**Background**

Machine builders who make mid-size industrial robots need a ready-greased strain wave gear reducer for their joints. They buy it as a component and fit it between their own servo motor and arm. We expect to sell 3,000 a year. It is a premium product: accuracy and life come before price. We are a precision gear maker with turning, milling, gear cutting, grinding, heat treatment and assembly, and have suppliers for castings, forgings, sheet metal, plastics, bearings and seals.

**Goals**

- Reduction 100:1.
- Rated output 137 N m from 2 N m at the motor, as for 25 kg on a 0.55 m arm; 333 N m at each start and stop; 550 N m in a rare collision.
- Carry the driven link with no other bearing, with a tilting moment of 250 N m.
- Backlash no more than 10 arc seconds.
- Motor speed 3,000 rpm on average and 4,000 rpm at most, for 8,000 hours.

**Constraints**

- At most 155 mm across, 70 mm long and 3.5 kg.
- Motor: 19 mm shaft, 6 x 6 key (keyway 22.2 mm across), reaching 17 mm past the motor plate's face. It has its own bearings and may stand 0.25 mm off centre. Its end plate takes three M3 screws on a 25 mm circle and needs 6 mm of room.
- Motor plate: 90 H7 recess, 6 mm deep.
- Fixed arm: 113 H7 bore, through which everything on the output side must pass.
- Plate and arm each bolt on with twelve M6 screws on a 125 mm circle.
- Driven link: flat face, 26 mm spigot 8 mm long, eight M10 screws on a 55 mm circle, 15 mm deep, and its own 68 x 1.5 O-ring.
- Any attitude, in factory dust. Once mounted, grease stays in and dust stays out.

---

## What the loads ask for

The motor's 2 N m must become 137 N m, so the efficiency has to reach 137 / (2 × 100) = 68.5%. At that efficiency, 333 N m at the output needs 4.9 N m at the input and 550 N m needs 8 N m. The input parts are lightly loaded but fast; the output parts are slow and heavily loaded.

The elastic gear is bent twice in each motor turn. At 3,000 rpm for 8,000 hours that is 2.9 thousand million cycles, so its bending stress must stay well below the fatigue limit.

Sizes below are in mm unless a unit is given.

## Fitting it through a 113 mm bore

| Choice | Taken | Also weighed | Why it loses |
|---|---|---|---|
| Gear size | module 0.4, cup bore 80 | module 0.5, cup bore 100 | housing roots grow from 84 to 105; the broach needs that width through the body too, and the 4 mm left inside the 113 bore can't hold a wall and the bearing's screws |
| Output bearing | one row of crossed rollers | two thin ball bearings, each 10 wide | 20 long instead of 12.2; the extra 7.8 of nearly solid steel adds about 0.5 kg and breaks the 3.5 kg limit |
| Bearing's outer ring | one piece, with a filling hole | ring split in two | preload would depend on another joint and its screws |
| Input | cam floating on a coupling | cam fixed to the shaft | a shaft 0.25 off centre uses up the 0.2 between cup tips and housing roots |

The internal teeth are cut in the mounting housing itself. Gear torque then passes straight into the flange, without another joint. The flange is 138 across, which leaves 3.2 of metal outside the plain holes.

## Two hundred teeth on a bending cup

An oval wave meshes at two places, so the tooth counts differ by two: 200 on the cup and 202 in the housing. The output turns against the input at 100:1.

The cam lifts the cup 0.5 over the balls. Cup tips at radius 41.3 rise to 41.8 and mesh 0.45 deep with housing tips at 41.35. At the short axis they clear by 0.55. While round, the cup has 0.05 of radial clearance, so the housing slides over it.

The cup bends as a cone. By proportion from its floor, its teeth lift about 0.6 at the mouth and 0.4 at the inner end. Straight teeth would bear at the mouth only, so the hob's shift changes along the face.

Rim thickness over the balls is 0.66. Bending gives 3 × 206,000 × 0.5 × 0.66 / (2 × 40.3²) = 63 MPa, before the tooth roots' notch effect. The wall is 0.45; at 0.8 it would need 5.6 times the force to bend.

Torque is hardest on the 0.6 diaphragm where it leaves the boss fillet, at radius 27.5. At 333 N m the shear is 333,000 / (2π × 27.5² × 0.6) = 117 MPa; at 550 N m it is 193 MPa.

## Holding the cup

Eight M8 screws at 35 N m clamp with about 22 kN each. At a friction of 0.15 they hold 8 × 22 × 0.15 × 20 = 528 N m. That covers starts and stops but not a collision, so four 5 mm dowels share the joint. Should friction be only 0.1, they take the other 198 N m at 2.9 kN each, or 148 MPa in shear, against some 240 for soft steel. The clamp ring's edge is rounded, so the diaphragm doesn't bend over it.

## A bearing filled through its side

Thirty-six 6 x 5.8 rollers, alternately crossed, run on an 84 pitch circle. Under 250 N m the worst roller takes about 250 / (9 × 0.042) = 660 N along the axis, or 935 N square to its track. On the 4.3 of line contact between the groove's relief and its edge, that gives about 1,650 MPa, against some 4,000 MPa allowed at rest for hard bearing steel.

A crossed roller stands 7.9 high, so it enters a 9 mm hole. A plug closes the hole, held by a taper pin in double shear at 45 MPa. The pin's thick end faces the housing, so it can't fall out.

Sixteen M4 screws join ring and housing. Tilting adds 4 × 250 / (16 × 0.104) = 600 N to the worst screw, against 5 kN of preload. Their heads end 0.3 below the output face.

## Letting the mesh centre the cam

The hub drives a slider with two lugs, and two more lugs, square to them, drive the cam. It can move 0.3 in any direction. Each lug has 0.04 of play at radius 22. Through both pairs and the reduction, that is 2 × 0.04 / 22 / 100 rad, or 7.5 arc seconds.

## Pieces, materials and processes

| Piece | Material | Process and what it asks |
|---|---|---|
| Housing | ductile iron, austempered | turned, teeth broached; bores behind the teeth exceed the roots |
| Outer ring, filling plug | 100Cr6 | turned, hardened, ground; the plug is pinned before the raceway is ground |
| Output flange | 100Cr6 | forged, turned, hardened only round the outside, so threads stay soft |
| Flexspline | remelted nickel-chromium-molybdenum steel at 40 HRC, listed as 42CrMo4 | forged, heat treated while thick, turned thin, hobbed on a plug |
| Clamp ring | C45 | turned; spigot and face in one chucking |
| Cam | 42CrMo4 | turned; oval fine milled and gauged |
| Oldham slider | 42CrMo4 | turned, milled, hardened, ground |
| Input hub | 42CrMo4 | turned, milled; keyway broached |
| Roller spacers | PA6 | 34 moulded; two flat ones turned to close the row |

At 3,000 a year a broach for 202 small teeth pays. Rollers, the 60 x 80 x 12 flexible ball bearing, lip seal, O-rings, screws, lock washers, pins, thrust washer and circlip are bought.

## Keeping grease in

A 78 x 92 x 6 lip seal runs on the output flange. O-rings close the seam, the plug and the motor face. The driven link's O-ring encloses the flange's bore and through holes. The M10 screws pass through the link inside that O-ring, so the fitting instructions ask for sealant on their threads and under their heads. The plate is open round the motor shaft: does the buyer's motor bring a shaft seal? There are no cables: the motor shaft fills the hub, so the robot's cables pass outside.

## Assembly and service

1. Set the output flange in its ring, feed in rollers and spacers, gauge the row, then fit the closing spacers and the last roller.
2. Plug and pin the filling hole; grease, and press in the seal.
3. Press in the dowels, then fit the cup, clamp ring and M8 screws.
4. Slide the housing over the round cup and fit the M4 screws.
5. Build the wave generator, grease it and the teeth, and push it in, turning it; then lay in the motor O-ring.

The hub's end plate can be reached only from inside the cup, so the buyer draws the wave generator out, bolts it to the motor shaft and pushes both in. It comes out again with the motor; the cup's screws can then be reached through its mouth. Ring and plug stay a pair.

## Check against the brief

| Target | Verdict |
|---|---|
| Ratio 100:1 | met: 200 / 2 |
| 137 N m from 2 N m | to be tested: needs 68.5% efficiency |
| 333 N m starts and stops | cup 117 MPa in shear; fatigue and mesh to be tested |
| 550 N m collision | cup joint holds; mesh not yet met, as tips begin to touch near this load; to be tested once relieved |
| Tilting moment 250 N m | met at rest; bearing life to be tested |
| Backlash 10 arc seconds | coupling 7.5, which leaves 2.5 for mesh and motor key; both to be measured, and the lugs fitted closer if that is too little |
| Speed and 8,000 hours | not shown: the flexible bearing's life has to be worked out with its supplier; to be tested |
| Shaft 0.25 off centre | met: 0.285 with the play of the 90 H7/h7 recess, against 0.3 |
| 155 across, 70 long | met: 138 and 61.85 |
| 3.5 kg | met: 3.095 kg |
| Motor, arm and link interfaces | met; the end plate has 7.15 of room |
| Sealing | closed once both hosts are mounted, if the M10 screws and the motor shaft are sealed; to be tested |
| Cost | not costed |

Weak spots:

- By estimate, the inner tooth tips begin to touch near the collision load. Before release, the cup's teeth must be relieved further toward their inner end; how far has to be worked out at 550 N m, and it may cost some contact at the rated load.
- Low backlash depends on gauging cam, cup and housing and picking them as a set.
- At 2 N m and 3,000 rpm the input is 628 W, and about 200 W becomes heat. Continuous duty may have to be limited. That would fall short of the brief, so we ask the buyer how many of the 8,000 hours run at 137 N m, and how much heat plate and arm can draw off.
- M10 screws that go in more than 17 deep would press on the cup's boss, so the drawing that buyers get limits them to the brief's 15.

The model doesn't yet have the cup teeth's further relief, nor the cup's nickel-chromium-molybdenum steel, which must replace 42CrMo4 in the parts list before release.

design.py (build123d, millimetres) builds the pieces and their assembly, and ends with product, the parts list, where each made piece names the folder of its shop programs. Its other words: bodies: what moves as one, the first standing still; joins: how the copies of a body hold; joints: a tree, each at 0 in the pose drawn; flexible: thin and springy; couples: gears, screws, belts and cables; order: each copy with the way it comes from, and how far; show: about six seconds of the product at work; stands: false if it is held, hung or bolted down; mounted: what a wall, door or bench holds; hosted: borne by the machine named in part_of; bends: pressed aside as the other moves; part_of: the larger machine; yearly: how many are made in a year; spec: the ratings, loads, sizes and flows of such a product; tools: tool points with their payload.

FILE: design.py
"""Size 32 strain wave gear reducer, ratio 100: cup flexspline, self-aligning wave generator, crossed roller output bearing."""

import math

from build123d import *

# Each ring is built about Z, with z = 0 at the flange's motor face and +z toward the output.

EDGE = 0.5
LEAD_IN = 0.3
ROOT_R = 0.5  # inside corners of hardened rings
SLIP, PRESS, PIN_PRESS = 0.02, 0.04, 0.01  # on diameter: the play of a spigot, the interference of the cam's seat and of a ground pin hole
PITCH = {3: 0.5, 4: 0.7, 6: 1.0, 8: 1.25, 10: 1.5}
CAP_HEAD = {4: (7, 3), 8: (13, 6)}  # ISO 4762: the head's diameter and its key

# Gearing
MODULE, PRESSURE_ANGLE = 0.4, 20
CUP_TEETH, RING_TEETH = 200, 202
WAVE = 0.5  # the rim's lift over the balls; the cup cones, so its teeth lift 0.58 at the open end and 0.39 at the inner
# The cup's teeth are crowned. From the mouth to CROWN_Z their shift grows as the lift falls, so that they lie along the housing's
# without backlash; from there they are relieved, so that their tips still enter clear at 333 N m
MOUTH_SHIFT, CROWN_SHIFT, TAIL_SHIFT, CROWN_Z = 2.66, 3.02, 2.85, 7
RING_SHIFT = 3.24  # cam, cup and housing are gauged and picked as a set
CUP_TIP_D, CUP_TAIL_D = 82.6, 82.3  # the tips fall from the crown to the inner end
RING_TIP_D, RING_ROOT_D = 82.7, 84  # the cup, while it is round, slides through the housing's tips
RATIO = -CUP_TEETH / (RING_TEETH - CUP_TEETH)

# Housing
FLANGE_D, FLANGE_T = 138, 12
MOTOR_PILOT_D, MOTOR_PILOT_Z = 90, -3  # h7, for the 90 H7 recess of the motor plate
BODY_PILOT_D, BODY_PILOT_Z = 113, 16.5  # h7, for the robot's link
BODY_D, SEAM_Z = 112, 35
MOUNT_PCD, MOUNT_COUNT, MOUNT_HOLE_D, MOUNT_THREAD = 125, 12, 6.6, 6
SPIGOT_D, SPIGOT_Z = 92, 37.5
CAVITY_D, CAVITY_Z, THROAT_D, THROAT_Z = 95, 26, 86, 30.5  # grease room round the cup
SEAM_CORD, SEAM_GROOVE_W, SEAM_GROOVE_H = 1.5, 2.1, 1.15
MOTOR_ORING_D, MOTOR_CORD = 100, 2
MOTOR_GROOVE_D, MOTOR_GROOVE_W, MOTOR_GROOVE_H = 100.2, 2.7, 1.5  # the ring is stretched on the inner wall
RING_SCREW_PCD, RING_SCREW_COUNT, RING_SCREW, RING_SCREW_L = 104, 16, 4, 25
RING_TAP_DEPTH, RING_DRILL_DEPTH = 10, 12.5

# Crossed roller bearing
SEAT_Z, COLLAR_D, COLLAR_Z = 51.5, 96, 56
RING_HOLE_D = 4.5
WASHER_BORE, WASHER_D, WASHER_T, WASHER_SPLIT = 4.1, 7, 1.2, 0.4  # DIN 7980, pressed flat
KNURL_COUNT, KNURL_H = 28, 0.1  # on the screws' heads
RECESS_Z = 37.8
RACE_D, RACE_Z, RACE_GAP = 84, 44, 0.7  # each ring stands RACE_GAP off the pitch circle
ROLLER_D, ROLLER_L, ROLLER_COUNT = 6, 5.8, 36  # sold in grades of 0.002, and picked for a light preload
VEE = ROLLER_D / math.sqrt(2)  # from a roller's centre to the apex of each groove
ORBIT = (1 - VEE / RACE_D) / 2  # turns of the roller set for one of the output
RELIEF_W, RELIEF_H = 1, 0.3  # run-out for the wheel at the apex
SPACER_D, SPACER_T, SPACER_HOLE_D, SADDLE_R = 5.1, 3, 1.5, 3.05  # bedded on both rollers, a spacer clears the raceways
SPACER_WAIST = 1.27  # neighbouring rollers are 1.293 apart: 0.8 of play in the whole row, for damp and warmth
PLUG_D, PLUG_PLAY, PLUG_TOP = 9, 0.01, 55.8
PLUG_ANGLE = -2.5 * 360 / RING_SCREW_COUNT  # midway between two screws
PLUG_PIN_D, PLUG_PIN_L, PLUG_PIN_X, PIN_TAPER = 3, 16, 50.5, 1 / 50  # ISO 2339; its thick end faces the housing, so it can't drop out
PLUG_PIN_Z = SEAT_Z - PLUG_PIN_L + PIN_PRESS / PIN_TAPER  # driven tight, which also seals its hole
PLUG_ORING_D, PLUG_CORD = 7, 1
PLUG_GROOVE_D, PLUG_GROOVE_W, PLUG_GROOVE_X = 7.4, 1.3, 53.3  # outside the pin, so that the O-ring never crosses its hole
SEAL_BORE, SEAL_D, SEAL_RIBS, SEAL_RIB_W = 78, 92, 15, 0.8
SEAL_W, SEAL_GRIP = 6, 0.2  # the rubber is so much over its seat and under its shaft
SEAL_Z = COLLAR_Z - SEAL_W

# Output flange
OUTPUT_Z, OUTPUT_BORE = 57, 26  # H7, centres the driven link
OUTPUT_PCD, OUTPUT_COUNT, OUTPUT_THREAD = 55, 8, 10  # tapped through, for screws that go in 15 deep
OUTPUT_GROOVE_D, OUTPUT_GROOVE_W, OUTPUT_GROOVE_H = 68, 2.5, 1.2  # the driven link brings its O-ring, which shuts in the bore and all through holes
CUP_SCREW_PCD, CUP_SCREW_COUNT, CUP_SCREW, CUP_SCREW_L = 40, 8, 8, 18
DOWEL_PCD, DOWEL_COUNT, DOWEL_D, DOWEL_L = 34, 4, 5, 14
BACK_Z, DISH_D, SHOULDER_Z = 38.5, 68, 49.5
HARD_DEPTH = 2  # of the hard skin under the raceway and the seal's land, before grinding

# Flexspline and clamp ring
CUP_BORE, CUP_WALL, CUP_CORNER_R = 80, 0.45, 2
RIM_Z, RIM_D, RIM_TAPER, RIM_LEAD = -2.5, 81.6, 0.5, 0.2
BAND_Z, BAND_TAPER = 11.5, 2.5
CROWN = ((RIM_Z, MOUTH_SHIFT), (CROWN_Z, CROWN_SHIFT), (BAND_Z + BAND_TAPER, TAIL_SHIFT))
FLOOR_Z, DIAPHRAGM_T = 36, 0.6
BOSS_D, BOSS_Z, BOSS_FILLET = 52, 40, 1.5
CUP_HOLE_D = 8.4
CLAMP_D, CLAMP_Z, CLAMP_NOSE_R = 54, 32.5, 1.5  # the screws' heads stand 7.15 from the hub: room for an end plate of 3 and its M3 cap screws
CLAMP_BORE, CLAMP_END_Z = 20, 46

# Wave generator
HUB_D, HUB_Z, HUB_L = 30, -4.85, 22.2
HUB_BORE, KEY_W, KEY_ACROSS = 19, 6, 22.2
HUB_PCD, HUB_COUNT, HUB_THREAD, HUB_TAP_DEPTH, HUB_DRILL_DEPTH = 25, 3, 3, 7, 8  # for the shaft's end plate: 6 of full thread, then the tap's lead
HUB_END_Z = HUB_Z + HUB_L
HUB_FLANGE_D, HUB_FLANGE_Z = 50, 13.5
FLEX_BORE, FLEX_W, FLEX_Z, FLEX_RING_T = 60, 12, -2, 2
BALL_D, BALL_COUNT, CAGE_T, CAGE_W = 7, 23, 3, 10
BALL_PCD, BALL_Z = (FLEX_BORE + CUP_BORE) / 2, FLEX_Z + FLEX_W / 2
CAM_SHOULDER_D, CAM_END_Z, CAM_RECESS_D, CAM_RECESS_Z, CAM_RECESS_R = 63, 11, 52, 3, 0.8
FLOAT, END_PLAY = 0.3, 0.03  # the coupling's radial travel, and the play at each of its faces
SLIDER_D = 58
LUG_W, LUG_L, LUG_H, LUG_PCD, LUG_PLAY = 8, 6, 3, 44, 0.04  # the play comes to 7.5 arc seconds at the output
POCKET_H, SLOT_R = 3.3, 1.6
POCKET_END = (LUG_PCD + LUG_L) / 2 + FLOAT + SLOT_R  # radius at which the cam's pockets end
SLOT_ROOT = (LUG_PCD - LUG_L) / 2 - FLOAT - SLOT_R  # radius at which the hub's slots begin
THRUST_BORE, THRUST_D, THRUST_T = 30.1, 42, 1  # DIN 988
CLIP_T, CLIP_GROOVE_D, CLIP_GROOVE_W = 1.5, 28.6, 1.6  # DIN 471 for a 30 shaft
THRUST_Z = CAM_RECESS_Z - END_PLAY - THRUST_T
CLIP_Z = THRUST_Z - CLIP_T

HOUSING_ANGLE, OUTPUT_ANGLE, SEAL_ANGLE = 17, 40, 21.5
INPUT_ANGLE = (HOUSING_ANGLE * RING_TEETH - OUTPUT_ANGLE * CUP_TEETH) / (RING_TEETH - CUP_TEETH) % 180  # the long axis lies where tooth meets gap


def half_section(corners):
    """Half the section of a turned piece, from corners (diameter, z). A third size breaks the corner: a chamfer, or a radius if negative."""
    with BuildSketch(Plane.XZ) as section:
        Polygon(*[(d / 2, z) for d, z, *_ in corners], align=None)
        for d, z, size in sorted((corner for corner in corners if len(corner) == 3), key=lambda corner: corner[2]):
            corner = section.vertices().sort_by_distance((d / 2, z, 0))[0]
            chamfer(corner, size) if size > 0 else fillet(corner, -size)
    return section.sketch


def polar(r, angle):
    return r * math.cos(math.radians(angle)), r * math.sin(math.radians(angle))


def flank(teeth, shift, d):
    """Degrees from the middle of an outer tooth, or of an inner gap, to its involute flank at diameter d."""
    rack = math.radians(PRESSURE_ANGLE)
    roll = math.acos(MODULE * teeth * math.cos(rack) / d)
    return math.degrees((math.pi / 2 + 2 * shift * math.tan(rack)) / teeth + math.tan(rack) - rack - math.tan(roll) + roll)


def gear_outline(teeth, shift, low_d, high_d):
    """A wheel with its first tooth on +X."""
    side = [polar(d / 2, flank(teeth, shift, d)) for d in (low_d - MODULE, low_d, high_d)]
    other = [(x, -y) for x, y in side]
    with BuildSketch() as tooth:
        with BuildLine():
            ThreePointArc(*side)
            ThreePointArc(side[-1], (high_d / 2, 0), other[-1])
            ThreePointArc(*other)
            Line(other[0], side[0])
        make_face()
    with BuildSketch() as wheel:
        Circle(low_d / 2)
        with PolarLocations(0, teeth):
            add(tooth.sketch)
    return wheel.sketch


def cup_gap(shift):
    """The gap after the cup's first tooth, as the hob cuts it at this shift."""
    root_d, top_d, pitch = MODULE * (CUP_TEETH + 2 * shift - 2.5), CUP_TIP_D + MODULE, 360 / CUP_TEETH
    sizes = root_d, (root_d + top_d) / 2, top_d
    side = [polar(d / 2, flank(CUP_TEETH, shift, d)) for d in sizes]
    other = [polar(d / 2, pitch - flank(CUP_TEETH, shift, d)) for d in sizes]
    with BuildSketch() as gap:
        with BuildLine():
            ThreePointArc(*side)
            Line(side[-1], other[-1])
            ThreePointArc(*reversed(other))
            Line(other[0], side[0])  # the hob's tip rounds both corners
        make_face()
    return gap.sketch


def oval(d):
    """A circle of diameter d as the cam bends it, long axis on X."""
    with BuildSketch() as outline:
        Ellipse(d / 2 + WAVE, d / 2 - WAVE)
    return outline.sketch


def blind_thread(size, tap_depth, drill_depth):
    """A tapped hole from z = 0 down, with the drill's point."""
    core = size - PITCH[size]
    point = core / 2 / math.tan(math.radians(70))
    with BuildPart() as hole:
        revolve(half_section([(0, 0), (size, 0), (size, -tap_depth), (core, -tap_depth), (core, -drill_depth), (0, -drill_depth - point)]), Axis.Z)
    return hole.part


def pin_hole_d(z):
    """The taper that runs through outer ring and filling plug."""
    return PLUG_PIN_D + PIN_TAPER * (SEAT_Z - z)


def pin_hole(mouth):
    """The taper hole on +X, from its lead-in at z = mouth up to the screws' seat."""
    d = pin_hole_d(mouth + LEAD_IN)
    with BuildPart() as hole:
        revolve(half_section([(0, mouth), (d + 2 * LEAD_IN, mouth), (d, mouth + LEAD_IN), (pin_hole_d(SEAT_Z), SEAT_Z), (0, SEAT_Z)]), Axis.Z)
    return Pos(PLUG_PIN_X, 0, 0) * hole.part


def vee_groove(side, stock=0):
    """Corners of a raceway, from the motor side on: side is 1 in the outer ring, -1 in the inner; stock lies on its flanks."""
    apex = VEE - stock * math.sqrt(2)
    land, neck, root = (RACE_D + 2 * side * depth for depth in (RACE_GAP, apex - RELIEF_W / 2, VEE + RELIEF_H))
    half = [(land, apex - RACE_GAP), (neck, RELIEF_W / 2), (root, RELIEF_W / 2)]
    return [(d, RACE_Z - w) for d, w in half] + [(d, RACE_Z + w) for d, w in reversed(half)]


def make_housing():
    """Mounting flange, body and circular spline in one; the teeth have a lead-in at both ends."""
    with BuildPart() as housing:
        revolve(half_section([
            (RING_TIP_D, MOTOR_PILOT_Z, LEAD_IN), (MOTOR_PILOT_D, MOTOR_PILOT_Z, EDGE), (MOTOR_PILOT_D, 0),
            (FLANGE_D, 0, EDGE), (FLANGE_D, FLANGE_T, EDGE), (BODY_PILOT_D, FLANGE_T),
            (BODY_PILOT_D, BODY_PILOT_Z), (BODY_D, BODY_PILOT_Z + EDGE), (BODY_D, SEAM_Z, LEAD_IN),
            (SPIGOT_D - SLIP, SEAM_Z), (SPIGOT_D - SLIP, SPIGOT_Z, EDGE), (THROAT_D, SPIGOT_Z, EDGE),
            (THROAT_D, THROAT_Z), (CAVITY_D, CAVITY_Z), (CAVITY_D, FLANGE_T), (RING_TIP_D, FLANGE_T, EDGE)]), Axis.Z)
        # O-ring grooves in the motor face and at the foot of the spigot
        for z, d, width, depth in ((0, MOTOR_GROOVE_D, MOTOR_GROOVE_W, MOTOR_GROOVE_H), (SEAM_Z, SPIGOT_D - SLIP, SEAM_GROOVE_W, -SEAM_GROOVE_H)):
            with BuildSketch(Plane.XY.offset(z)):
                Circle(d / 2 + width)
                Circle(d / 2, mode=Mode.SUBTRACT)
            extrude(amount=depth, mode=Mode.SUBTRACT)
        # Plain and tapped mounting holes in turn
        for d, start in ((MOUNT_HOLE_D, 0), (MOUNT_THREAD, 180 / MOUNT_COUNT)):
            with Locations((0, 0, FLANGE_T)), PolarLocations(MOUNT_PCD / 2, MOUNT_COUNT, start):
                CounterSinkHole(d / 2, d / 2 + LEAD_IN, FLANGE_T, 90)
        with Locations((0, 0, SEAM_Z)), PolarLocations(RING_SCREW_PCD / 2, RING_SCREW_COUNT):
            add(blind_thread(RING_SCREW, RING_TAP_DEPTH, RING_DRILL_DEPTH), mode=Mode.SUBTRACT)
        with BuildSketch(Plane.XY.offset(MOTOR_PILOT_Z)):
            add(gear_outline(RING_TEETH, RING_SHIFT, RING_TIP_D, RING_ROOT_D))
        extrude(amount=FLANGE_T - MOTOR_PILOT_Z, mode=Mode.SUBTRACT)
    return housing.part


def make_outer_ring():
    """One-piece outer ring of the crossed roller bearing, with the seal's collar."""
    land = RACE_D + 2 * RACE_GAP
    with BuildPart() as ring:
        revolve(half_section([
            (SPIGOT_D, SEAM_Z, LEAD_IN), (BODY_D, SEAM_Z, LEAD_IN), (BODY_D, SEAT_Z, LEAD_IN), (COLLAR_D, SEAT_Z, -ROOT_R),
            (COLLAR_D, COLLAR_Z, LEAD_IN), (SEAL_D, COLLAR_Z, LEAD_IN), (SEAL_D, SEAL_Z, -ROOT_R), (land, SEAL_Z),
            *reversed(vee_groove(1)), (land, RECESS_Z), (SPIGOT_D, RECESS_Z, -ROOT_R)]), Axis.Z)
        with Locations((0, 0, SEAT_Z)), PolarLocations(RING_SCREW_PCD / 2, RING_SCREW_COUNT, 180 / RING_SCREW_COUNT):
            Hole(RING_HOLE_D / 2)
        add(pin_hole(SEAM_Z), mode=Mode.SUBTRACT)
        # Filling hole for the rollers, on +X
        with Locations(Plane.YZ.offset(BODY_D / 2)), Locations((0, RACE_Z)):
            CounterSinkHole(PLUG_D / 2, PLUG_D / 2 + EDGE, BODY_D / 2, 90)
    return ring.part


def make_filling_plug():
    """Lies along X, as in the ring; its inner end is ground with the raceway, and is flush with it.
    It is solid behind its pin. Its vee clocks it on the last roller, and the pin's taper draws it true."""
    land = RACE_D + 2 * RACE_GAP
    with BuildPart() as plug:
        with BuildSketch(Plane.YZ.offset(RACE_D / 2)):
            with Locations((0, RACE_Z)):
                Circle((PLUG_D - PLUG_PLAY) / 2)
        extrude(amount=PLUG_TOP - RACE_D / 2)
        chamfer(plug.edges().sort_by(Axis.X)[-1], LEAD_IN)
        revolve(half_section([(0, RECESS_Z), (land, RECESS_Z), *vee_groove(1), (land, SEAL_Z), (0, SEAL_Z)]), Axis.Z, mode=Mode.SUBTRACT)
        with BuildSketch(Plane.YZ.offset(PLUG_GROOVE_X)):
            with Locations((0, RACE_Z)):
                Circle(PLUG_D / 2)
                Circle(PLUG_GROOVE_D / 2, mode=Mode.SUBTRACT)
        extrude(amount=PLUG_GROOVE_W, mode=Mode.SUBTRACT)
        add(pin_hole(RACE_Z - PLUG_D / 2), mode=Mode.SUBTRACT)
    return plug.part


def make_output_flange():
    """Inner ring of the crossed roller bearing; the cup is bolted into its dished back."""
    land = RACE_D - 2 * RACE_GAP
    with BuildPart() as flange:
        revolve(half_section([
            (OUTPUT_BORE, BOSS_Z, LEAD_IN), (DISH_D, BOSS_Z), (DISH_D + 2 * (BOSS_Z - BACK_Z), BACK_Z), (land, BACK_Z, LEAD_IN),
            *vee_groove(-1), (land, SHOULDER_Z), (SEAL_BORE, SHOULDER_Z, -ROOT_R), (SEAL_BORE, OUTPUT_Z, EDGE), (OUTPUT_BORE, OUTPUT_Z, LEAD_IN)]), Axis.Z)
        with BuildSketch(Plane.XY.offset(OUTPUT_Z)):
            Circle(OUTPUT_GROOVE_D / 2 + OUTPUT_GROOVE_W)
            Circle(OUTPUT_GROOVE_D / 2, mode=Mode.SUBTRACT)
        extrude(amount=-OUTPUT_GROOVE_H, mode=Mode.SUBTRACT)
        with Locations((0, 0, OUTPUT_Z)):
            with PolarLocations(OUTPUT_PCD / 2, OUTPUT_COUNT):
                Hole(OUTPUT_THREAD / 2)
            with PolarLocations(CUP_SCREW_PCD / 2, CUP_SCREW_COUNT, 180 / CUP_SCREW_COUNT):
                Hole(CUP_SCREW / 2)
        with Locations(Plane.XY.offset(BOSS_Z).reverse()), PolarLocations(DOWEL_PCD / 2, DOWEL_COUNT):
            CounterSinkHole((DOWEL_D - PIN_PRESS) / 2, DOWEL_D / 2 + LEAD_IN, counter_sink_angle=90)
    return flange.part


def make_roller_spacer():
    """Two crossed hollow faces and a grease hole."""
    with BuildPart() as spacer:
        Cylinder(SPACER_D / 2, SPACER_T)
        for side, lying in ((1, (0, 90, 0)), (-1, (90, 0, 0))):
            with Locations((0, 0, side * (SPACER_WAIST / 2 + SADDLE_R))):
                Cylinder(SADDLE_R, 2 * SPACER_D, rotation=lying, mode=Mode.SUBTRACT)
        Hole(SPACER_HOLE_D / 2)
    return spacer.part


def make_closing_spacer():
    """Flat, so that the last roller slides in between two of them; each pair is cut to the thickness that sets its row's play."""
    with BuildPart() as spacer:
        Cylinder(SPACER_D / 2, SPACER_WAIST)
        Hole(SPACER_HOLE_D / 2)
    return spacer.part


def make_flexspline():
    """The cup: toothed rim, wall, diaphragm and boss."""
    # Drawn round, as it is made; in the unit the wave generator holds its rim oval by WAVE
    wall_d, back = CUP_BORE + 2 * CUP_WALL, FLOOR_Z + DIAPHRAGM_T
    with BuildPart() as gap:
        loft([Pos(0, 0, z) * cup_gap(shift) for z, shift in CROWN], ruled=True)
    with BuildPart() as cup:
        revolve(half_section([
            (CUP_BORE, RIM_Z, RIM_LEAD), (RIM_D, RIM_Z), (CUP_TIP_D, RIM_Z + RIM_TAPER), (CUP_TIP_D, CROWN_Z), (CUP_TAIL_D, BAND_Z),
            (wall_d, BAND_Z + BAND_TAPER), (wall_d, back, -CUP_CORNER_R - CUP_WALL), (BOSS_D, back, -BOSS_FILLET), (BOSS_D, BOSS_Z, LEAD_IN),
            (OUTPUT_BORE, BOSS_Z, LEAD_IN), (OUTPUT_BORE, FLOOR_Z, LEAD_IN), (CUP_BORE, FLOOR_Z, -CUP_CORNER_R)]), Axis.Z)
        with PolarLocations(0, CUP_TEETH):
            add(gap.part, mode=Mode.SUBTRACT)
        with Locations((0, 0, BOSS_Z)):
            with PolarLocations(CUP_SCREW_PCD / 2, CUP_SCREW_COUNT, 180 / CUP_SCREW_COUNT):
                Hole(CUP_HOLE_D / 2)
            with PolarLocations(DOWEL_PCD / 2, DOWEL_COUNT):
                CounterSinkHole(DOWEL_D / 2, DOWEL_D / 2 + LEAD_IN, counter_sink_angle=90)
    return cup.part


def make_clamp_ring():
    """Its spigot centres the cup on the output flange; its edge is rounded away from the diaphragm."""
    spigot = OUTPUT_BORE - SLIP
    with BuildPart() as clamp:
        revolve(half_section([
            (CLAMP_BORE, CLAMP_Z, LEAD_IN), (CLAMP_D, CLAMP_Z, LEAD_IN), (CLAMP_D, FLOOR_Z, -CLAMP_NOSE_R), (spigot, FLOOR_Z),
            (spigot, CLAMP_END_Z, EDGE), (CLAMP_BORE, CLAMP_END_Z, LEAD_IN)]), Axis.Z)
        with Locations((0, 0, FLOOR_Z)), PolarLocations(CUP_SCREW_PCD / 2, CUP_SCREW_COUNT, 180 / CUP_SCREW_COUNT):
            Hole(CUP_HOLE_D / 2)
    return clamp.part


def make_cam():
    """Oval plug, its long axis on X, and there two pockets for the slider's lugs."""
    seat_end = FLEX_Z + FLEX_W
    with BuildPart() as cam:
        with BuildSketch(Plane.XY.offset(FLEX_Z)):
            add(oval(FLEX_BORE + PRESS))  # the shop grinds no ovals: fine milled, sparked out and gauged
        extrude(amount=FLEX_W)
        chamfer(cam.edges().sort_by(Axis.Z)[0], EDGE)
        with BuildSketch(Plane.XY.offset(seat_end)):
            Circle(CAM_SHOULDER_D / 2)
        extrude(amount=CAM_END_Z - seat_end)
        bore = HUB_D + 2 * FLOAT
        revolve(half_section([
            (0, FLEX_Z), (CAM_RECESS_D + 2 * EDGE, FLEX_Z), (CAM_RECESS_D, FLEX_Z + EDGE), (CAM_RECESS_D, CAM_RECESS_Z, -CAM_RECESS_R),
            (bore, CAM_RECESS_Z, LEAD_IN), (bore, CAM_END_Z - EDGE), (bore + 2 * EDGE, CAM_END_Z), (0, CAM_END_Z)]), Axis.Z, mode=Mode.SUBTRACT)
        with BuildSketch(Plane.XY.offset(CAM_END_Z)):
            RectangleRounded(2 * POCKET_END, LUG_W, SLOT_R)
        extrude(amount=-POCKET_H, mode=Mode.SUBTRACT)
        with BuildSketch(Plane.XY.offset(CAM_END_Z - LEAD_IN)):
            RectangleRounded(2 * POCKET_END, LUG_W, SLOT_R)
        extrude(amount=LEAD_IN, taper=-45, mode=Mode.SUBTRACT)
    return cam.part


def make_oldham_slider():
    """Two lugs on X run in the cam, two on Y in the hub; the disc takes the cam's thrust toward the output."""
    low, high = CAM_END_Z + END_PLAY, HUB_FLANGE_Z - END_PLAY
    bore = HUB_D + 2 * FLOAT
    with BuildPart() as slider:
        revolve(half_section([(bore, low, LEAD_IN), (SLIDER_D, low, LEAD_IN), (SLIDER_D, high, LEAD_IN), (bore, high, LEAD_IN)]), Axis.Z)
        for z, height, start in ((high, LUG_H, 90), (low, -LUG_H, 0)):
            with BuildSketch(Plane.XY.offset(z)):
                with PolarLocations(LUG_PCD / 2, 2, start):
                    Rectangle(LUG_L, LUG_W - LUG_PLAY)
            extrude(amount=height)
        ends = slider.edges().group_by(Axis.Z)
        chamfer(ends[0] + ends[-1], LEAD_IN)
    return slider.part


def make_input_hub():
    """Keyway on +X, drive slots on Y."""
    groove = THRUST_Z - CLIP_GROOVE_W
    with BuildPart() as hub:
        revolve(half_section([
            (HUB_BORE, HUB_Z, EDGE), (HUB_D, HUB_Z, EDGE), (HUB_D, groove), (CLIP_GROOVE_D, groove), (CLIP_GROOVE_D, THRUST_Z), (HUB_D, THRUST_Z),
            (HUB_D, HUB_FLANGE_Z), (HUB_FLANGE_D, HUB_FLANGE_Z, LEAD_IN), (HUB_FLANGE_D, HUB_END_Z, EDGE), (HUB_BORE, HUB_END_Z, LEAD_IN)]), Axis.Z)
        with BuildSketch(Plane.XY.offset(HUB_FLANGE_Z + LEAD_IN)) as slots:
            with PolarLocations(SLOT_ROOT + LUG_L, 2, 90):
                RectangleRounded(2 * LUG_L, LUG_W, SLOT_R)
        extrude(amount=HUB_END_Z - HUB_FLANGE_Z, mode=Mode.SUBTRACT)
        extrude(slots.sketch, amount=-LEAD_IN, taper=-45, mode=Mode.SUBTRACT)
        with BuildSketch(Plane.XY.offset(HUB_Z)):
            Rectangle(KEY_ACROSS - HUB_BORE / 2, KEY_W, align=(Align.MIN, Align.CENTER))
        extrude(amount=HUB_L, mode=Mode.SUBTRACT)
        with Locations((0, 0, HUB_END_Z)), PolarLocations(HUB_PCD / 2, HUB_COUNT, 180):
            add(blind_thread(HUB_THREAD, HUB_TAP_DEPTH, HUB_DRILL_DEPTH), mode=Mode.SUBTRACT)
    return hub.part


def flex_ring(bore):
    """A ring of the flexible bearing, oval as it sits on the cam, with the balls' track."""
    with BuildPart() as ring:
        with BuildSketch():
            add(oval(bore + 2 * FLEX_RING_T))
            add(oval(bore), mode=Mode.SUBTRACT)
        extrude(amount=FLEX_W / 2, both=True)
        chamfer(ring.edges().filter_by(GeomType.ELLIPSE), EDGE)
        with BuildSketch(Plane.XZ):
            with Locations((BALL_PCD / 2 + WAVE, 0)):
                Circle(BALL_D / 2 + 0.01)
        sweep(path=oval(BALL_PCD).edge(), mode=Mode.SUBTRACT)
    return ring.part


def make_flex_inner_ring():
    return flex_ring(FLEX_BORE)


def make_flex_outer_ring():
    return flex_ring(CUP_BORE - 2 * FLEX_RING_T)


def make_ball_cage():
    """Polyamide window cage."""
    with BuildPart() as cage:
        with BuildSketch():
            Circle((BALL_PCD + CAGE_T) / 2)
            Circle((BALL_PCD - CAGE_T) / 2, mode=Mode.SUBTRACT)
        extrude(amount=CAGE_W / 2, both=True)
        with PolarLocations(BALL_PCD / 2, BALL_COUNT):
            Cylinder(BALL_D / 2 + 0.05, BALL_D, rotation=(0, 90, 0), mode=Mode.SUBTRACT)
    return cage.part


def make_ball():
    with BuildPart() as ball:
        Sphere(BALL_D / 2)
    return ball.part


def make_roller():
    with BuildPart() as roller:
        Cylinder(ROLLER_D / 2, ROLLER_L)
        chamfer(roller.edges().filter_by(GeomType.CIRCLE), LEAD_IN)
    return roller.part


def make_lip_seal():
    """Closed back outward; the sprung lip and the dust lip run on the output flange."""
    b, w = SEAL_BORE, SEAL_W
    with BuildPart() as seal:
        # The lips and the hollow behind them are those of a DIN 3760 seal, whose steel case and spring lie in the rubber
        revolve(half_section([
            (SEAL_D + SEAL_GRIP, 0, EDGE), (SEAL_D + SEAL_GRIP, w, LEAD_IN), (b + 2.5, w), (b + 2, w - 0.8), (b, w - 0.6), (b, w - 1), (b + 1.6, w - 1.8),
            (b + 1.6, 3.2), (b - SEAL_GRIP, 1.6), (b + 1.8, 0.6), (b + 4.6, 0.6), (b + 4.6, 2.6), (b + 3.6, 3.2), (b + 3.6, w - 1.6),
            (SEAL_D - 3.2, w - 1.6), (SEAL_D - 2.4, 0)]), Axis.Z)
        # Shallow panels between the ribs of its back
        with BuildSketch(Plane.XY.offset(w)):
            Circle(SEAL_D / 2 - 1.8)
            Circle(b / 2 + 2.2, mode=Mode.SUBTRACT)
            with PolarLocations((SEAL_D + b) / 4, SEAL_RIBS):
                Rectangle(w, SEAL_RIB_W, mode=Mode.SUBTRACT)
        extrude(amount=-0.4, mode=Mode.SUBTRACT)
    return seal.part


def make_circlip():
    """DIN 471: tapered ring, two ears with holes for the pliers."""
    r = CLIP_GROOVE_D / 2
    with BuildPart() as clip:
        with BuildSketch():
            with Locations((-0.8, 0)):
                Circle(r + 2.7)
            with Locations((r + 2, 0)):
                RectangleRounded(6, 11, 1.5)
            Circle(r, mode=Mode.SUBTRACT)
            with Locations((r + 2, 0)):
                Rectangle(8, 2, mode=Mode.SUBTRACT)
                with GridLocations(0, 6.4, 1, 2):
                    Circle(1, mode=Mode.SUBTRACT)
        extrude(amount=CLIP_T)
    return clip.part


def make_washer(bore, d, t):
    with BuildPart() as washer:
        with BuildSketch():
            Circle(d / 2)
            Circle(bore / 2, mode=Mode.SUBTRACT)
        extrude(amount=t)
    return washer.part


def make_lock_washer():
    with BuildPart() as washer:
        add(make_washer(WASHER_BORE, WASHER_D, WASHER_T))
        with BuildSketch():
            Rectangle(WASHER_D, WASHER_SPLIT, align=(Align.MAX, Align.CENTER))
        extrude(amount=WASHER_T, mode=Mode.SUBTRACT)
    return washer.part


def make_screw(size, length, knurled=False):
    head_d, key = CAP_HEAD[size]
    with BuildPart() as screw:
        revolve(half_section([(0, -length), (size, -length, 0.6 * PITCH[size]), (size, 0), (head_d, 0), (head_d, size, size / 10), (0, size)]), Axis.Z)
        with BuildSketch(Plane.XY.offset(size)):
            RegularPolygon(key / 2, 6, major_radius=False)
        extrude(amount=-0.55 * size, mode=Mode.SUBTRACT)
        if knurled:
            with BuildSketch(Plane.XY.offset(size)):
                with PolarLocations(head_d / 2, KNURL_COUNT, 180 / KNURL_COUNT):
                    Polygon((-KNURL_H, 0), (KNURL_H, -3 * KNURL_H), (KNURL_H, 3 * KNURL_H), align=None)
            extrude(amount=-0.85 * size, mode=Mode.SUBTRACT)
    return screw.part


def make_dowel(d, length):
    with BuildPart() as dowel:
        revolve(half_section([(0, 0), (d, 0, d / 10), (d, length, d / 10), (0, length)]), Axis.Z)
    return dowel.part


def make_plug_pin():
    """Taper pin, thick end on z = 0."""
    with BuildPart() as pin:
        revolve(half_section([(0, 0), (PLUG_PIN_D + PIN_TAPER * PLUG_PIN_L, 0, LEAD_IN), (PLUG_PIN_D, PLUG_PIN_L, LEAD_IN), (0, PLUG_PIN_L)]), Axis.Z)
    return pin.part


def make_o_ring(bore, cord):
    with BuildPart() as ring:
        Torus((bore + cord) / 2, cord / 2)
    return ring.part


def on_circle(d, count, z, start=0):
    return [Pos(0, 0, z) * place for place in PolarLocations(d / 2, count, start).locations]


def seated(first, second):
    """Where a spacer beds between the rollers at these two places: on the shortest line between their axes."""
    axis = Edge.make_line((0, 0, -ROLLER_L / 2), (0, 0, ROLLER_L / 2))
    near, far = (first * axis).closest_points(second * axis)
    return Plane((near + far) / 2, x_dir=second.z_axis.direction, z_dir=far - near).location


CENTRE = Location((0, 0, FLANGE_D / 2), (90, 0, 0))
FIXED, OUTPUT, INPUT = (CENTRE * Rot(0, 0, angle) for angle in (HOUSING_ANGLE, OUTPUT_ANGLE, INPUT_ANGLE))
PLUG = FIXED * Rot(0, 0, PLUG_ANGLE)

if __name__ == "__main__":
    roller, spacer, closing_spacer, ball = make_roller(), make_roller_spacer(), make_closing_spacer(), make_ball()
    ring_screw, cup_screw = make_screw(RING_SCREW, RING_SCREW_L, knurled=True), make_screw(CUP_SCREW, CUP_SCREW_L)
    washer, dowel = make_lock_washer(), make_dowel(DOWEL_D, DOWEL_L)
    rollers = [place * Rot(0, 45 * (-1) ** k, 0) for k, place in enumerate(on_circle(RACE_D, ROLLER_COUNT, RACE_Z))]
    spacers = [seated(*pair) for pair in zip(rollers, rollers[1:] + rollers[:1])]
    balls = [Pos(*polar(BALL_PCD / 2 + WAVE * math.cos(4 * math.pi * k / BALL_COUNT), k * 360 / BALL_COUNT), BALL_Z) for k in range(BALL_COUNT)]
    assembly = Compound(children=[
        FIXED * make_housing(),  # Housing-1
        PLUG * make_outer_ring(),  # Outer ring-1
        PLUG * make_filling_plug(),  # Filling plug-1
        PLUG * Pos(PLUG_GROOVE_X + PLUG_GROOVE_W / 2, 0, RACE_Z) * Rot(0, 90, 0) * make_o_ring(PLUG_ORING_D, PLUG_CORD),  # Plug O-ring-1
        PLUG * Pos(PLUG_PIN_X, 0, PLUG_PIN_Z) * make_plug_pin(),  # Plug pin-1
        CENTRE * Pos(0, 0, SEAL_Z) * Rot(0, 0, SEAL_ANGLE) * make_lip_seal(),  # Lip seal-1
        CENTRE * Pos(0, 0, SEAM_Z - SEAM_GROOVE_H / 2) * make_o_ring(SPIGOT_D, SEAM_CORD),  # Seam O-ring-1
        CENTRE * Pos(0, 0, MOTOR_GROOVE_H - MOTOR_CORD / 2) * make_o_ring(MOTOR_ORING_D, MOTOR_CORD),  # Motor O-ring-1
        *[FIXED * place * washer for place in on_circle(RING_SCREW_PCD, RING_SCREW_COUNT, SEAT_Z)],  # Lock washer
        *[FIXED * place * ring_screw for place in on_circle(RING_SCREW_PCD, RING_SCREW_COUNT, SEAT_Z + WASHER_T)],  # Ring screw
        *[PLUG * place * roller for place in rollers],  # Roller
        *[PLUG * place * spacer for place in spacers[1:-1]],  # Roller spacer
        *[PLUG * place * closing_spacer for place in (spacers[0], spacers[-1])],  # Closing spacer
        OUTPUT * make_output_flange(),  # Output flange-1
        OUTPUT * make_flexspline(),  # Flexspline-1
        OUTPUT * make_clamp_ring(),  # Clamp ring-1
        *[OUTPUT * place * dowel for place in on_circle(DOWEL_PCD, DOWEL_COUNT, FLOOR_Z)],  # Dowel
        *[OUTPUT * place * Rot(180, 0, 0) * cup_screw for place in on_circle(CUP_SCREW_PCD, CUP_SCREW_COUNT, CLAMP_Z, 180 / CUP_SCREW_COUNT)],  # Cup screw
        INPUT * make_input_hub(),  # Input hub-1
        INPUT * make_oldham_slider(),  # Oldham slider-1
        INPUT * make_cam(),  # Cam-1
        INPUT * Pos(0, 0, THRUST_Z) * make_washer(THRUST_BORE, THRUST_D, THRUST_T),  # Thrust washer-1
        INPUT * Pos(0, 0, CLIP_Z) * make_circlip(),  # Circlip-1
        INPUT * Pos(0, 0, BALL_Z) * make_flex_inner_ring(),  # Flex inner ring-1
        INPUT * Pos(0, 0, BALL_Z) * make_flex_outer_ring(),  # Flex outer ring-1
        INPUT * Pos(0, 0, BALL_Z) * make_ball_cage(),  # Ball cage-1
        *[INPUT * place * ball for place in balls],  # Ball
    ])


def copies(name, count):
    return [f"{name}-{k + 1}" for k in range(count)]


def made(folder, material, finish="bright steel", **more):
    return {"folder": folder, "material": material, "finish": finish, **more}


AT, FRONT, REAR = [0, 0, FLANGE_D / 2], [0, -1, 0], [0, 1, 0]
plug_x, plug_z = polar(1, HOUSING_ANGLE + PLUG_ANGLE)
RADIAL = [plug_x, 0, plug_z]
FLEX_BEARING = "flexible ball bearing 60x80x12"
flex_bearing = ["Flex inner ring-1", "Flex outer ring-1", "Ball cage-1", *copies("Ball", BALL_COUNT)]

# Rollers and spacers go in at the filling hole, from a keyed sleeve that holds each at its angle, and are pushed round both ways, the farthest first.
between = ["Closing spacer-1", *copies("Roller spacer", ROLLER_COUNT - 2), "Closing spacer-2"]
row = [name for pair in zip(copies("Roller", ROLLER_COUNT), between) for name in pair]
turns = {name: 180 - (180 + k * 360 / len(row)) % 360 for k, name in enumerate(row)}
filling = [{"put": [name], "from": RADIAL, "travel": 22, **({"turn": {"at": AT, "axis": FRONT, "angle": turns[name]}} if turns[name] else {})}
           for name in sorted(row, key=lambda name: -abs(turns[name]))]
product = {
    "name": "Strain wave gear reducer, size 32, ratio 100",
    "yearly": 3000,
    "pieces": {
        "Housing": made("housing", "ductile iron"),  # austempered: the bar is bought so
        "Outer ring": made("outer_ring", "bearing steel 100Cr6"),
        "Filling plug": made("filling_plug", "bearing steel 100Cr6"),
        "Output flange": made("output_flange", "bearing steel 100Cr6"),
        "Roller spacer": made("roller_spacer", "PA6", "white plastic"),
        "Closing spacer": made("closing_spacer", "PA6", "white plastic"),
        "Flexspline": made("flexspline", "alloy steel 42CrMo4", flexible=True),
        "Clamp ring": made("clamp_ring", "steel C45"),
        "Cam": made("cam", "alloy steel 42CrMo4"),
        "Oldham slider": made("oldham_slider", "alloy steel 42CrMo4"),
        "Input hub": made("input_hub", "alloy steel 42CrMo4"),
        "Roller": {"bought": "cylindrical bearing roller 6x5.8", "material": "bearing steel 100Cr6", "finish": "steel"},
        "Flex inner ring": {"bought": FLEX_BEARING, "material": "bearing steel 100Cr6", "finish": "steel"},
        "Flex outer ring": {"bought": FLEX_BEARING, "material": "bearing steel 100Cr6", "finish": "steel"},
        "Ball": {"bought": FLEX_BEARING, "material": "bearing steel 100Cr6", "finish": "chrome"},
        "Ball cage": {"bought": FLEX_BEARING, "material": "PA6-GF30", "finish": "#4a3a24 plastic"},
        "Lip seal": {"bought": "radial shaft seal 78x92x6 NBR", "material": "rubber NBR", "finish": "black rubber", "grams": 14},
        "Seam O-ring": {"bought": "ORING 92x1.5", "material": "rubber NBR", "finish": "black rubber"},
        "Plug O-ring": {"bought": "ORING 7x1", "material": "rubber NBR", "finish": "black rubber"},
        "Motor O-ring": {"bought": "ORING 100x2", "material": "rubber NBR", "finish": "black rubber"},
        "Ring screw": {"bought": "ISO4762 M4x25", "finish": "bright steel"},  # class 12.9, 4 N m
        "Lock washer": {"bought": "spring lock washer DIN 7980 M4", "material": "spring steel", "finish": "bright steel"},
        "Cup screw": {"bought": "ISO4762 M8x18", "finish": "blackened steel"},  # class 12.9, 35 N m, set with sealing threadlocker
        "Dowel": {"bought": "ISO2338 5x14"},
        "Plug pin": {"bought": "taper pin ISO 2339 A 3x16", "material": "steel C45", "finish": "steel"},
        "Thrust washer": {"bought": "shim ring DIN 988 30x42x1", "material": "spring steel", "finish": "steel"},
        "Circlip": {"bought": "circlip DIN 471 30x1.5", "material": "spring steel", "finish": "blackened steel", "flexible": True},
    },
    "bodies": {
        "housing": ["Housing-1"],
        "output": ["Output flange-1", "Flexspline-1", "Clamp ring-1", *copies("Dowel", DOWEL_COUNT), *copies("Cup screw", CUP_SCREW_COUNT)],
        "roller set": row,  # each roller also spins on its own axis
        # Only the oval goes round with the cam: the outer ring's steel stays with the cup, and balls and cage run at under half speed.
        # Slider and cam also float by FLOAT on their lugs, and the washer is loose on the hub
        "wave generator": ["Input hub-1", "Oldham slider-1", "Cam-1", "Thrust washer-1", "Circlip-1", *flex_bearing],
    },
    "joins": [
        ["Plug pin-1", "Outer ring-1", "press"],
        ["Lip seal-1", "Outer ring-1", "press"],
        ["Motor O-ring-1", "Housing-1", "press"],  # stretched on the groove's wall and stuck with grease until the motor plate squeezes it
        *[[dowel, "Output flange-1", "press"] for dowel in copies("Dowel", DOWEL_COUNT)],
        ["Flex inner ring-1", "Cam-1", "press"],
        ["Circlip-1", "Input hub-1", "snap"],
    ],
    "joints": [
        # The hub hangs on the host's motor shaft, which also sets its depth and takes its thrust.
        {"name": "input", "type": "hinge", "on": "housing", "moves": "wave generator", "at": [0, -BALL_Z, FLANGE_D / 2], "axis": FRONT, "hosted": True},
        {"name": "output", "type": "hinge", "on": "housing", "moves": "output", "at": [0, -RACE_Z, FLANGE_D / 2], "axis": FRONT},
        # No free axis: the output flange rolls the set round at ORBIT of its own speed
        {"name": "rollers", "type": "hinge", "on": "housing", "moves": "roller set", "at": [0, -RACE_Z, FLANGE_D / 2], "axis": FRONT},
    ],
    # The bearing has no teeth: it presses the cup's into the housing's, and each turn sets the cup back by the two that it has fewer
    "couples": [{"follows": "output", "drive": "input", "ratio": 1 / RATIO, "between": ["Flexspline-1", "Flex outer ring-1"]}],
    # Sold greased, without motor, brake, encoder or cable. It is rated by torque: the payload is 137 N m on a 0.55 m arm
    "tools": [{"on": "Output flange-1", "at": [0, -OUTPUT_Z, FLANGE_D / 2], "payload_kg": 25}],
    # The bearing springs the cup's rim out by WAVE at the long axis, and it falls in by as much at the short one.
    "bends": [["Flexspline-1", "Flex outer ring-1"]],
    "order": [
        {"put": ["Outer ring-1"]},
        {"put": ["Output flange-1"], "from": FRONT, "travel": 30},
        *filling,
        {"group": "plug", "steps": [{"put": ["Filling plug-1"]}, {"put": ["Plug O-ring-1"], "from": RADIAL, "travel": 12}]},
        {"put": ["@plug"], "from": RADIAL, "travel": 20},
        {"put": ["Plug pin-1"], "from": REAR, "travel": 25},
        {"put": ["Lip seal-1"], "from": FRONT, "travel": 15},
        {"put": copies("Dowel", DOWEL_COUNT), "from": REAR, "travel": 20},
        {"put": ["Flexspline-1"], "from": REAR, "travel": 15},
        {"put": ["Clamp ring-1"], "from": REAR, "travel": 55},
        {"put": copies("Cup screw", CUP_SCREW_COUNT), "from": REAR, "travel": 60},
        {"group": "circular spline", "steps": [{"put": ["Housing-1"]}, {"put": ["Seam O-ring-1"], "from": FRONT, "travel": 10}]},
        {"put": ["@circular spline"], "from": REAR, "travel": 50},  # over the round cup, 0.05 clear of its tips
        {"put": copies("Lock washer", RING_SCREW_COUNT), "from": FRONT, "travel": 12},
        {"put": copies("Ring screw", RING_SCREW_COUNT), "from": FRONT, "travel": 35},
        {"group": "cam and bearing", "steps": [{"put": ["Cam-1"]}, {"put": flex_bearing, "from": REAR, "travel": 20}]},
        {"group": "wave generator", "steps": [
            {"put": ["Input hub-1"]},
            {"put": ["Oldham slider-1"], "from": REAR, "travel": 28},
            {"put": ["@cam and bearing"], "from": REAR, "travel": 22},
            {"put": ["Thrust washer-1"], "from": REAR, "travel": 15},
            {"put": ["Circlip-1"], "from": REAR, "travel": 12}]},
        {"put": ["@wave generator"], "from": REAR, "travel": 30},  # turned slowly as it is pushed in
        {"put": ["Motor O-ring-1"], "from": REAR, "travel": 12},
    ],
    "show": [{"move": {"input": angle, "rollers": angle / RATIO * ORBIT}, "seconds": seconds, "steady": True} for angle, seconds in ((720, 1.5), (19800, 4.5))],
    "stands": False,
    "mounted": ["Housing-1"],
    "part_of": "robot joint with its servo motor",
    "spec": {
        "size": [FLANGE_D, OUTPUT_Z - HUB_Z, FLANGE_D],
        "grams": 3095,
        "mates": [["Housing-1", f"PCD {MOUNT_PCD}"], ["Output flange-1", f"PCD {OUTPUT_PCD}"], ["Output flange-1", f"M{OUTPUT_THREAD}"]],
        # Rated 137 N m from 2 N m at the hub, 333 N m to start and stop
        "work": [{"drive": "input", "by": "motor", "out": "output", "travel": -360 / RATIO, "newtons": 137000, "rated": 2000}],
        "loads": [{"joint": "output", "newton_metres": 333}],
    },
}
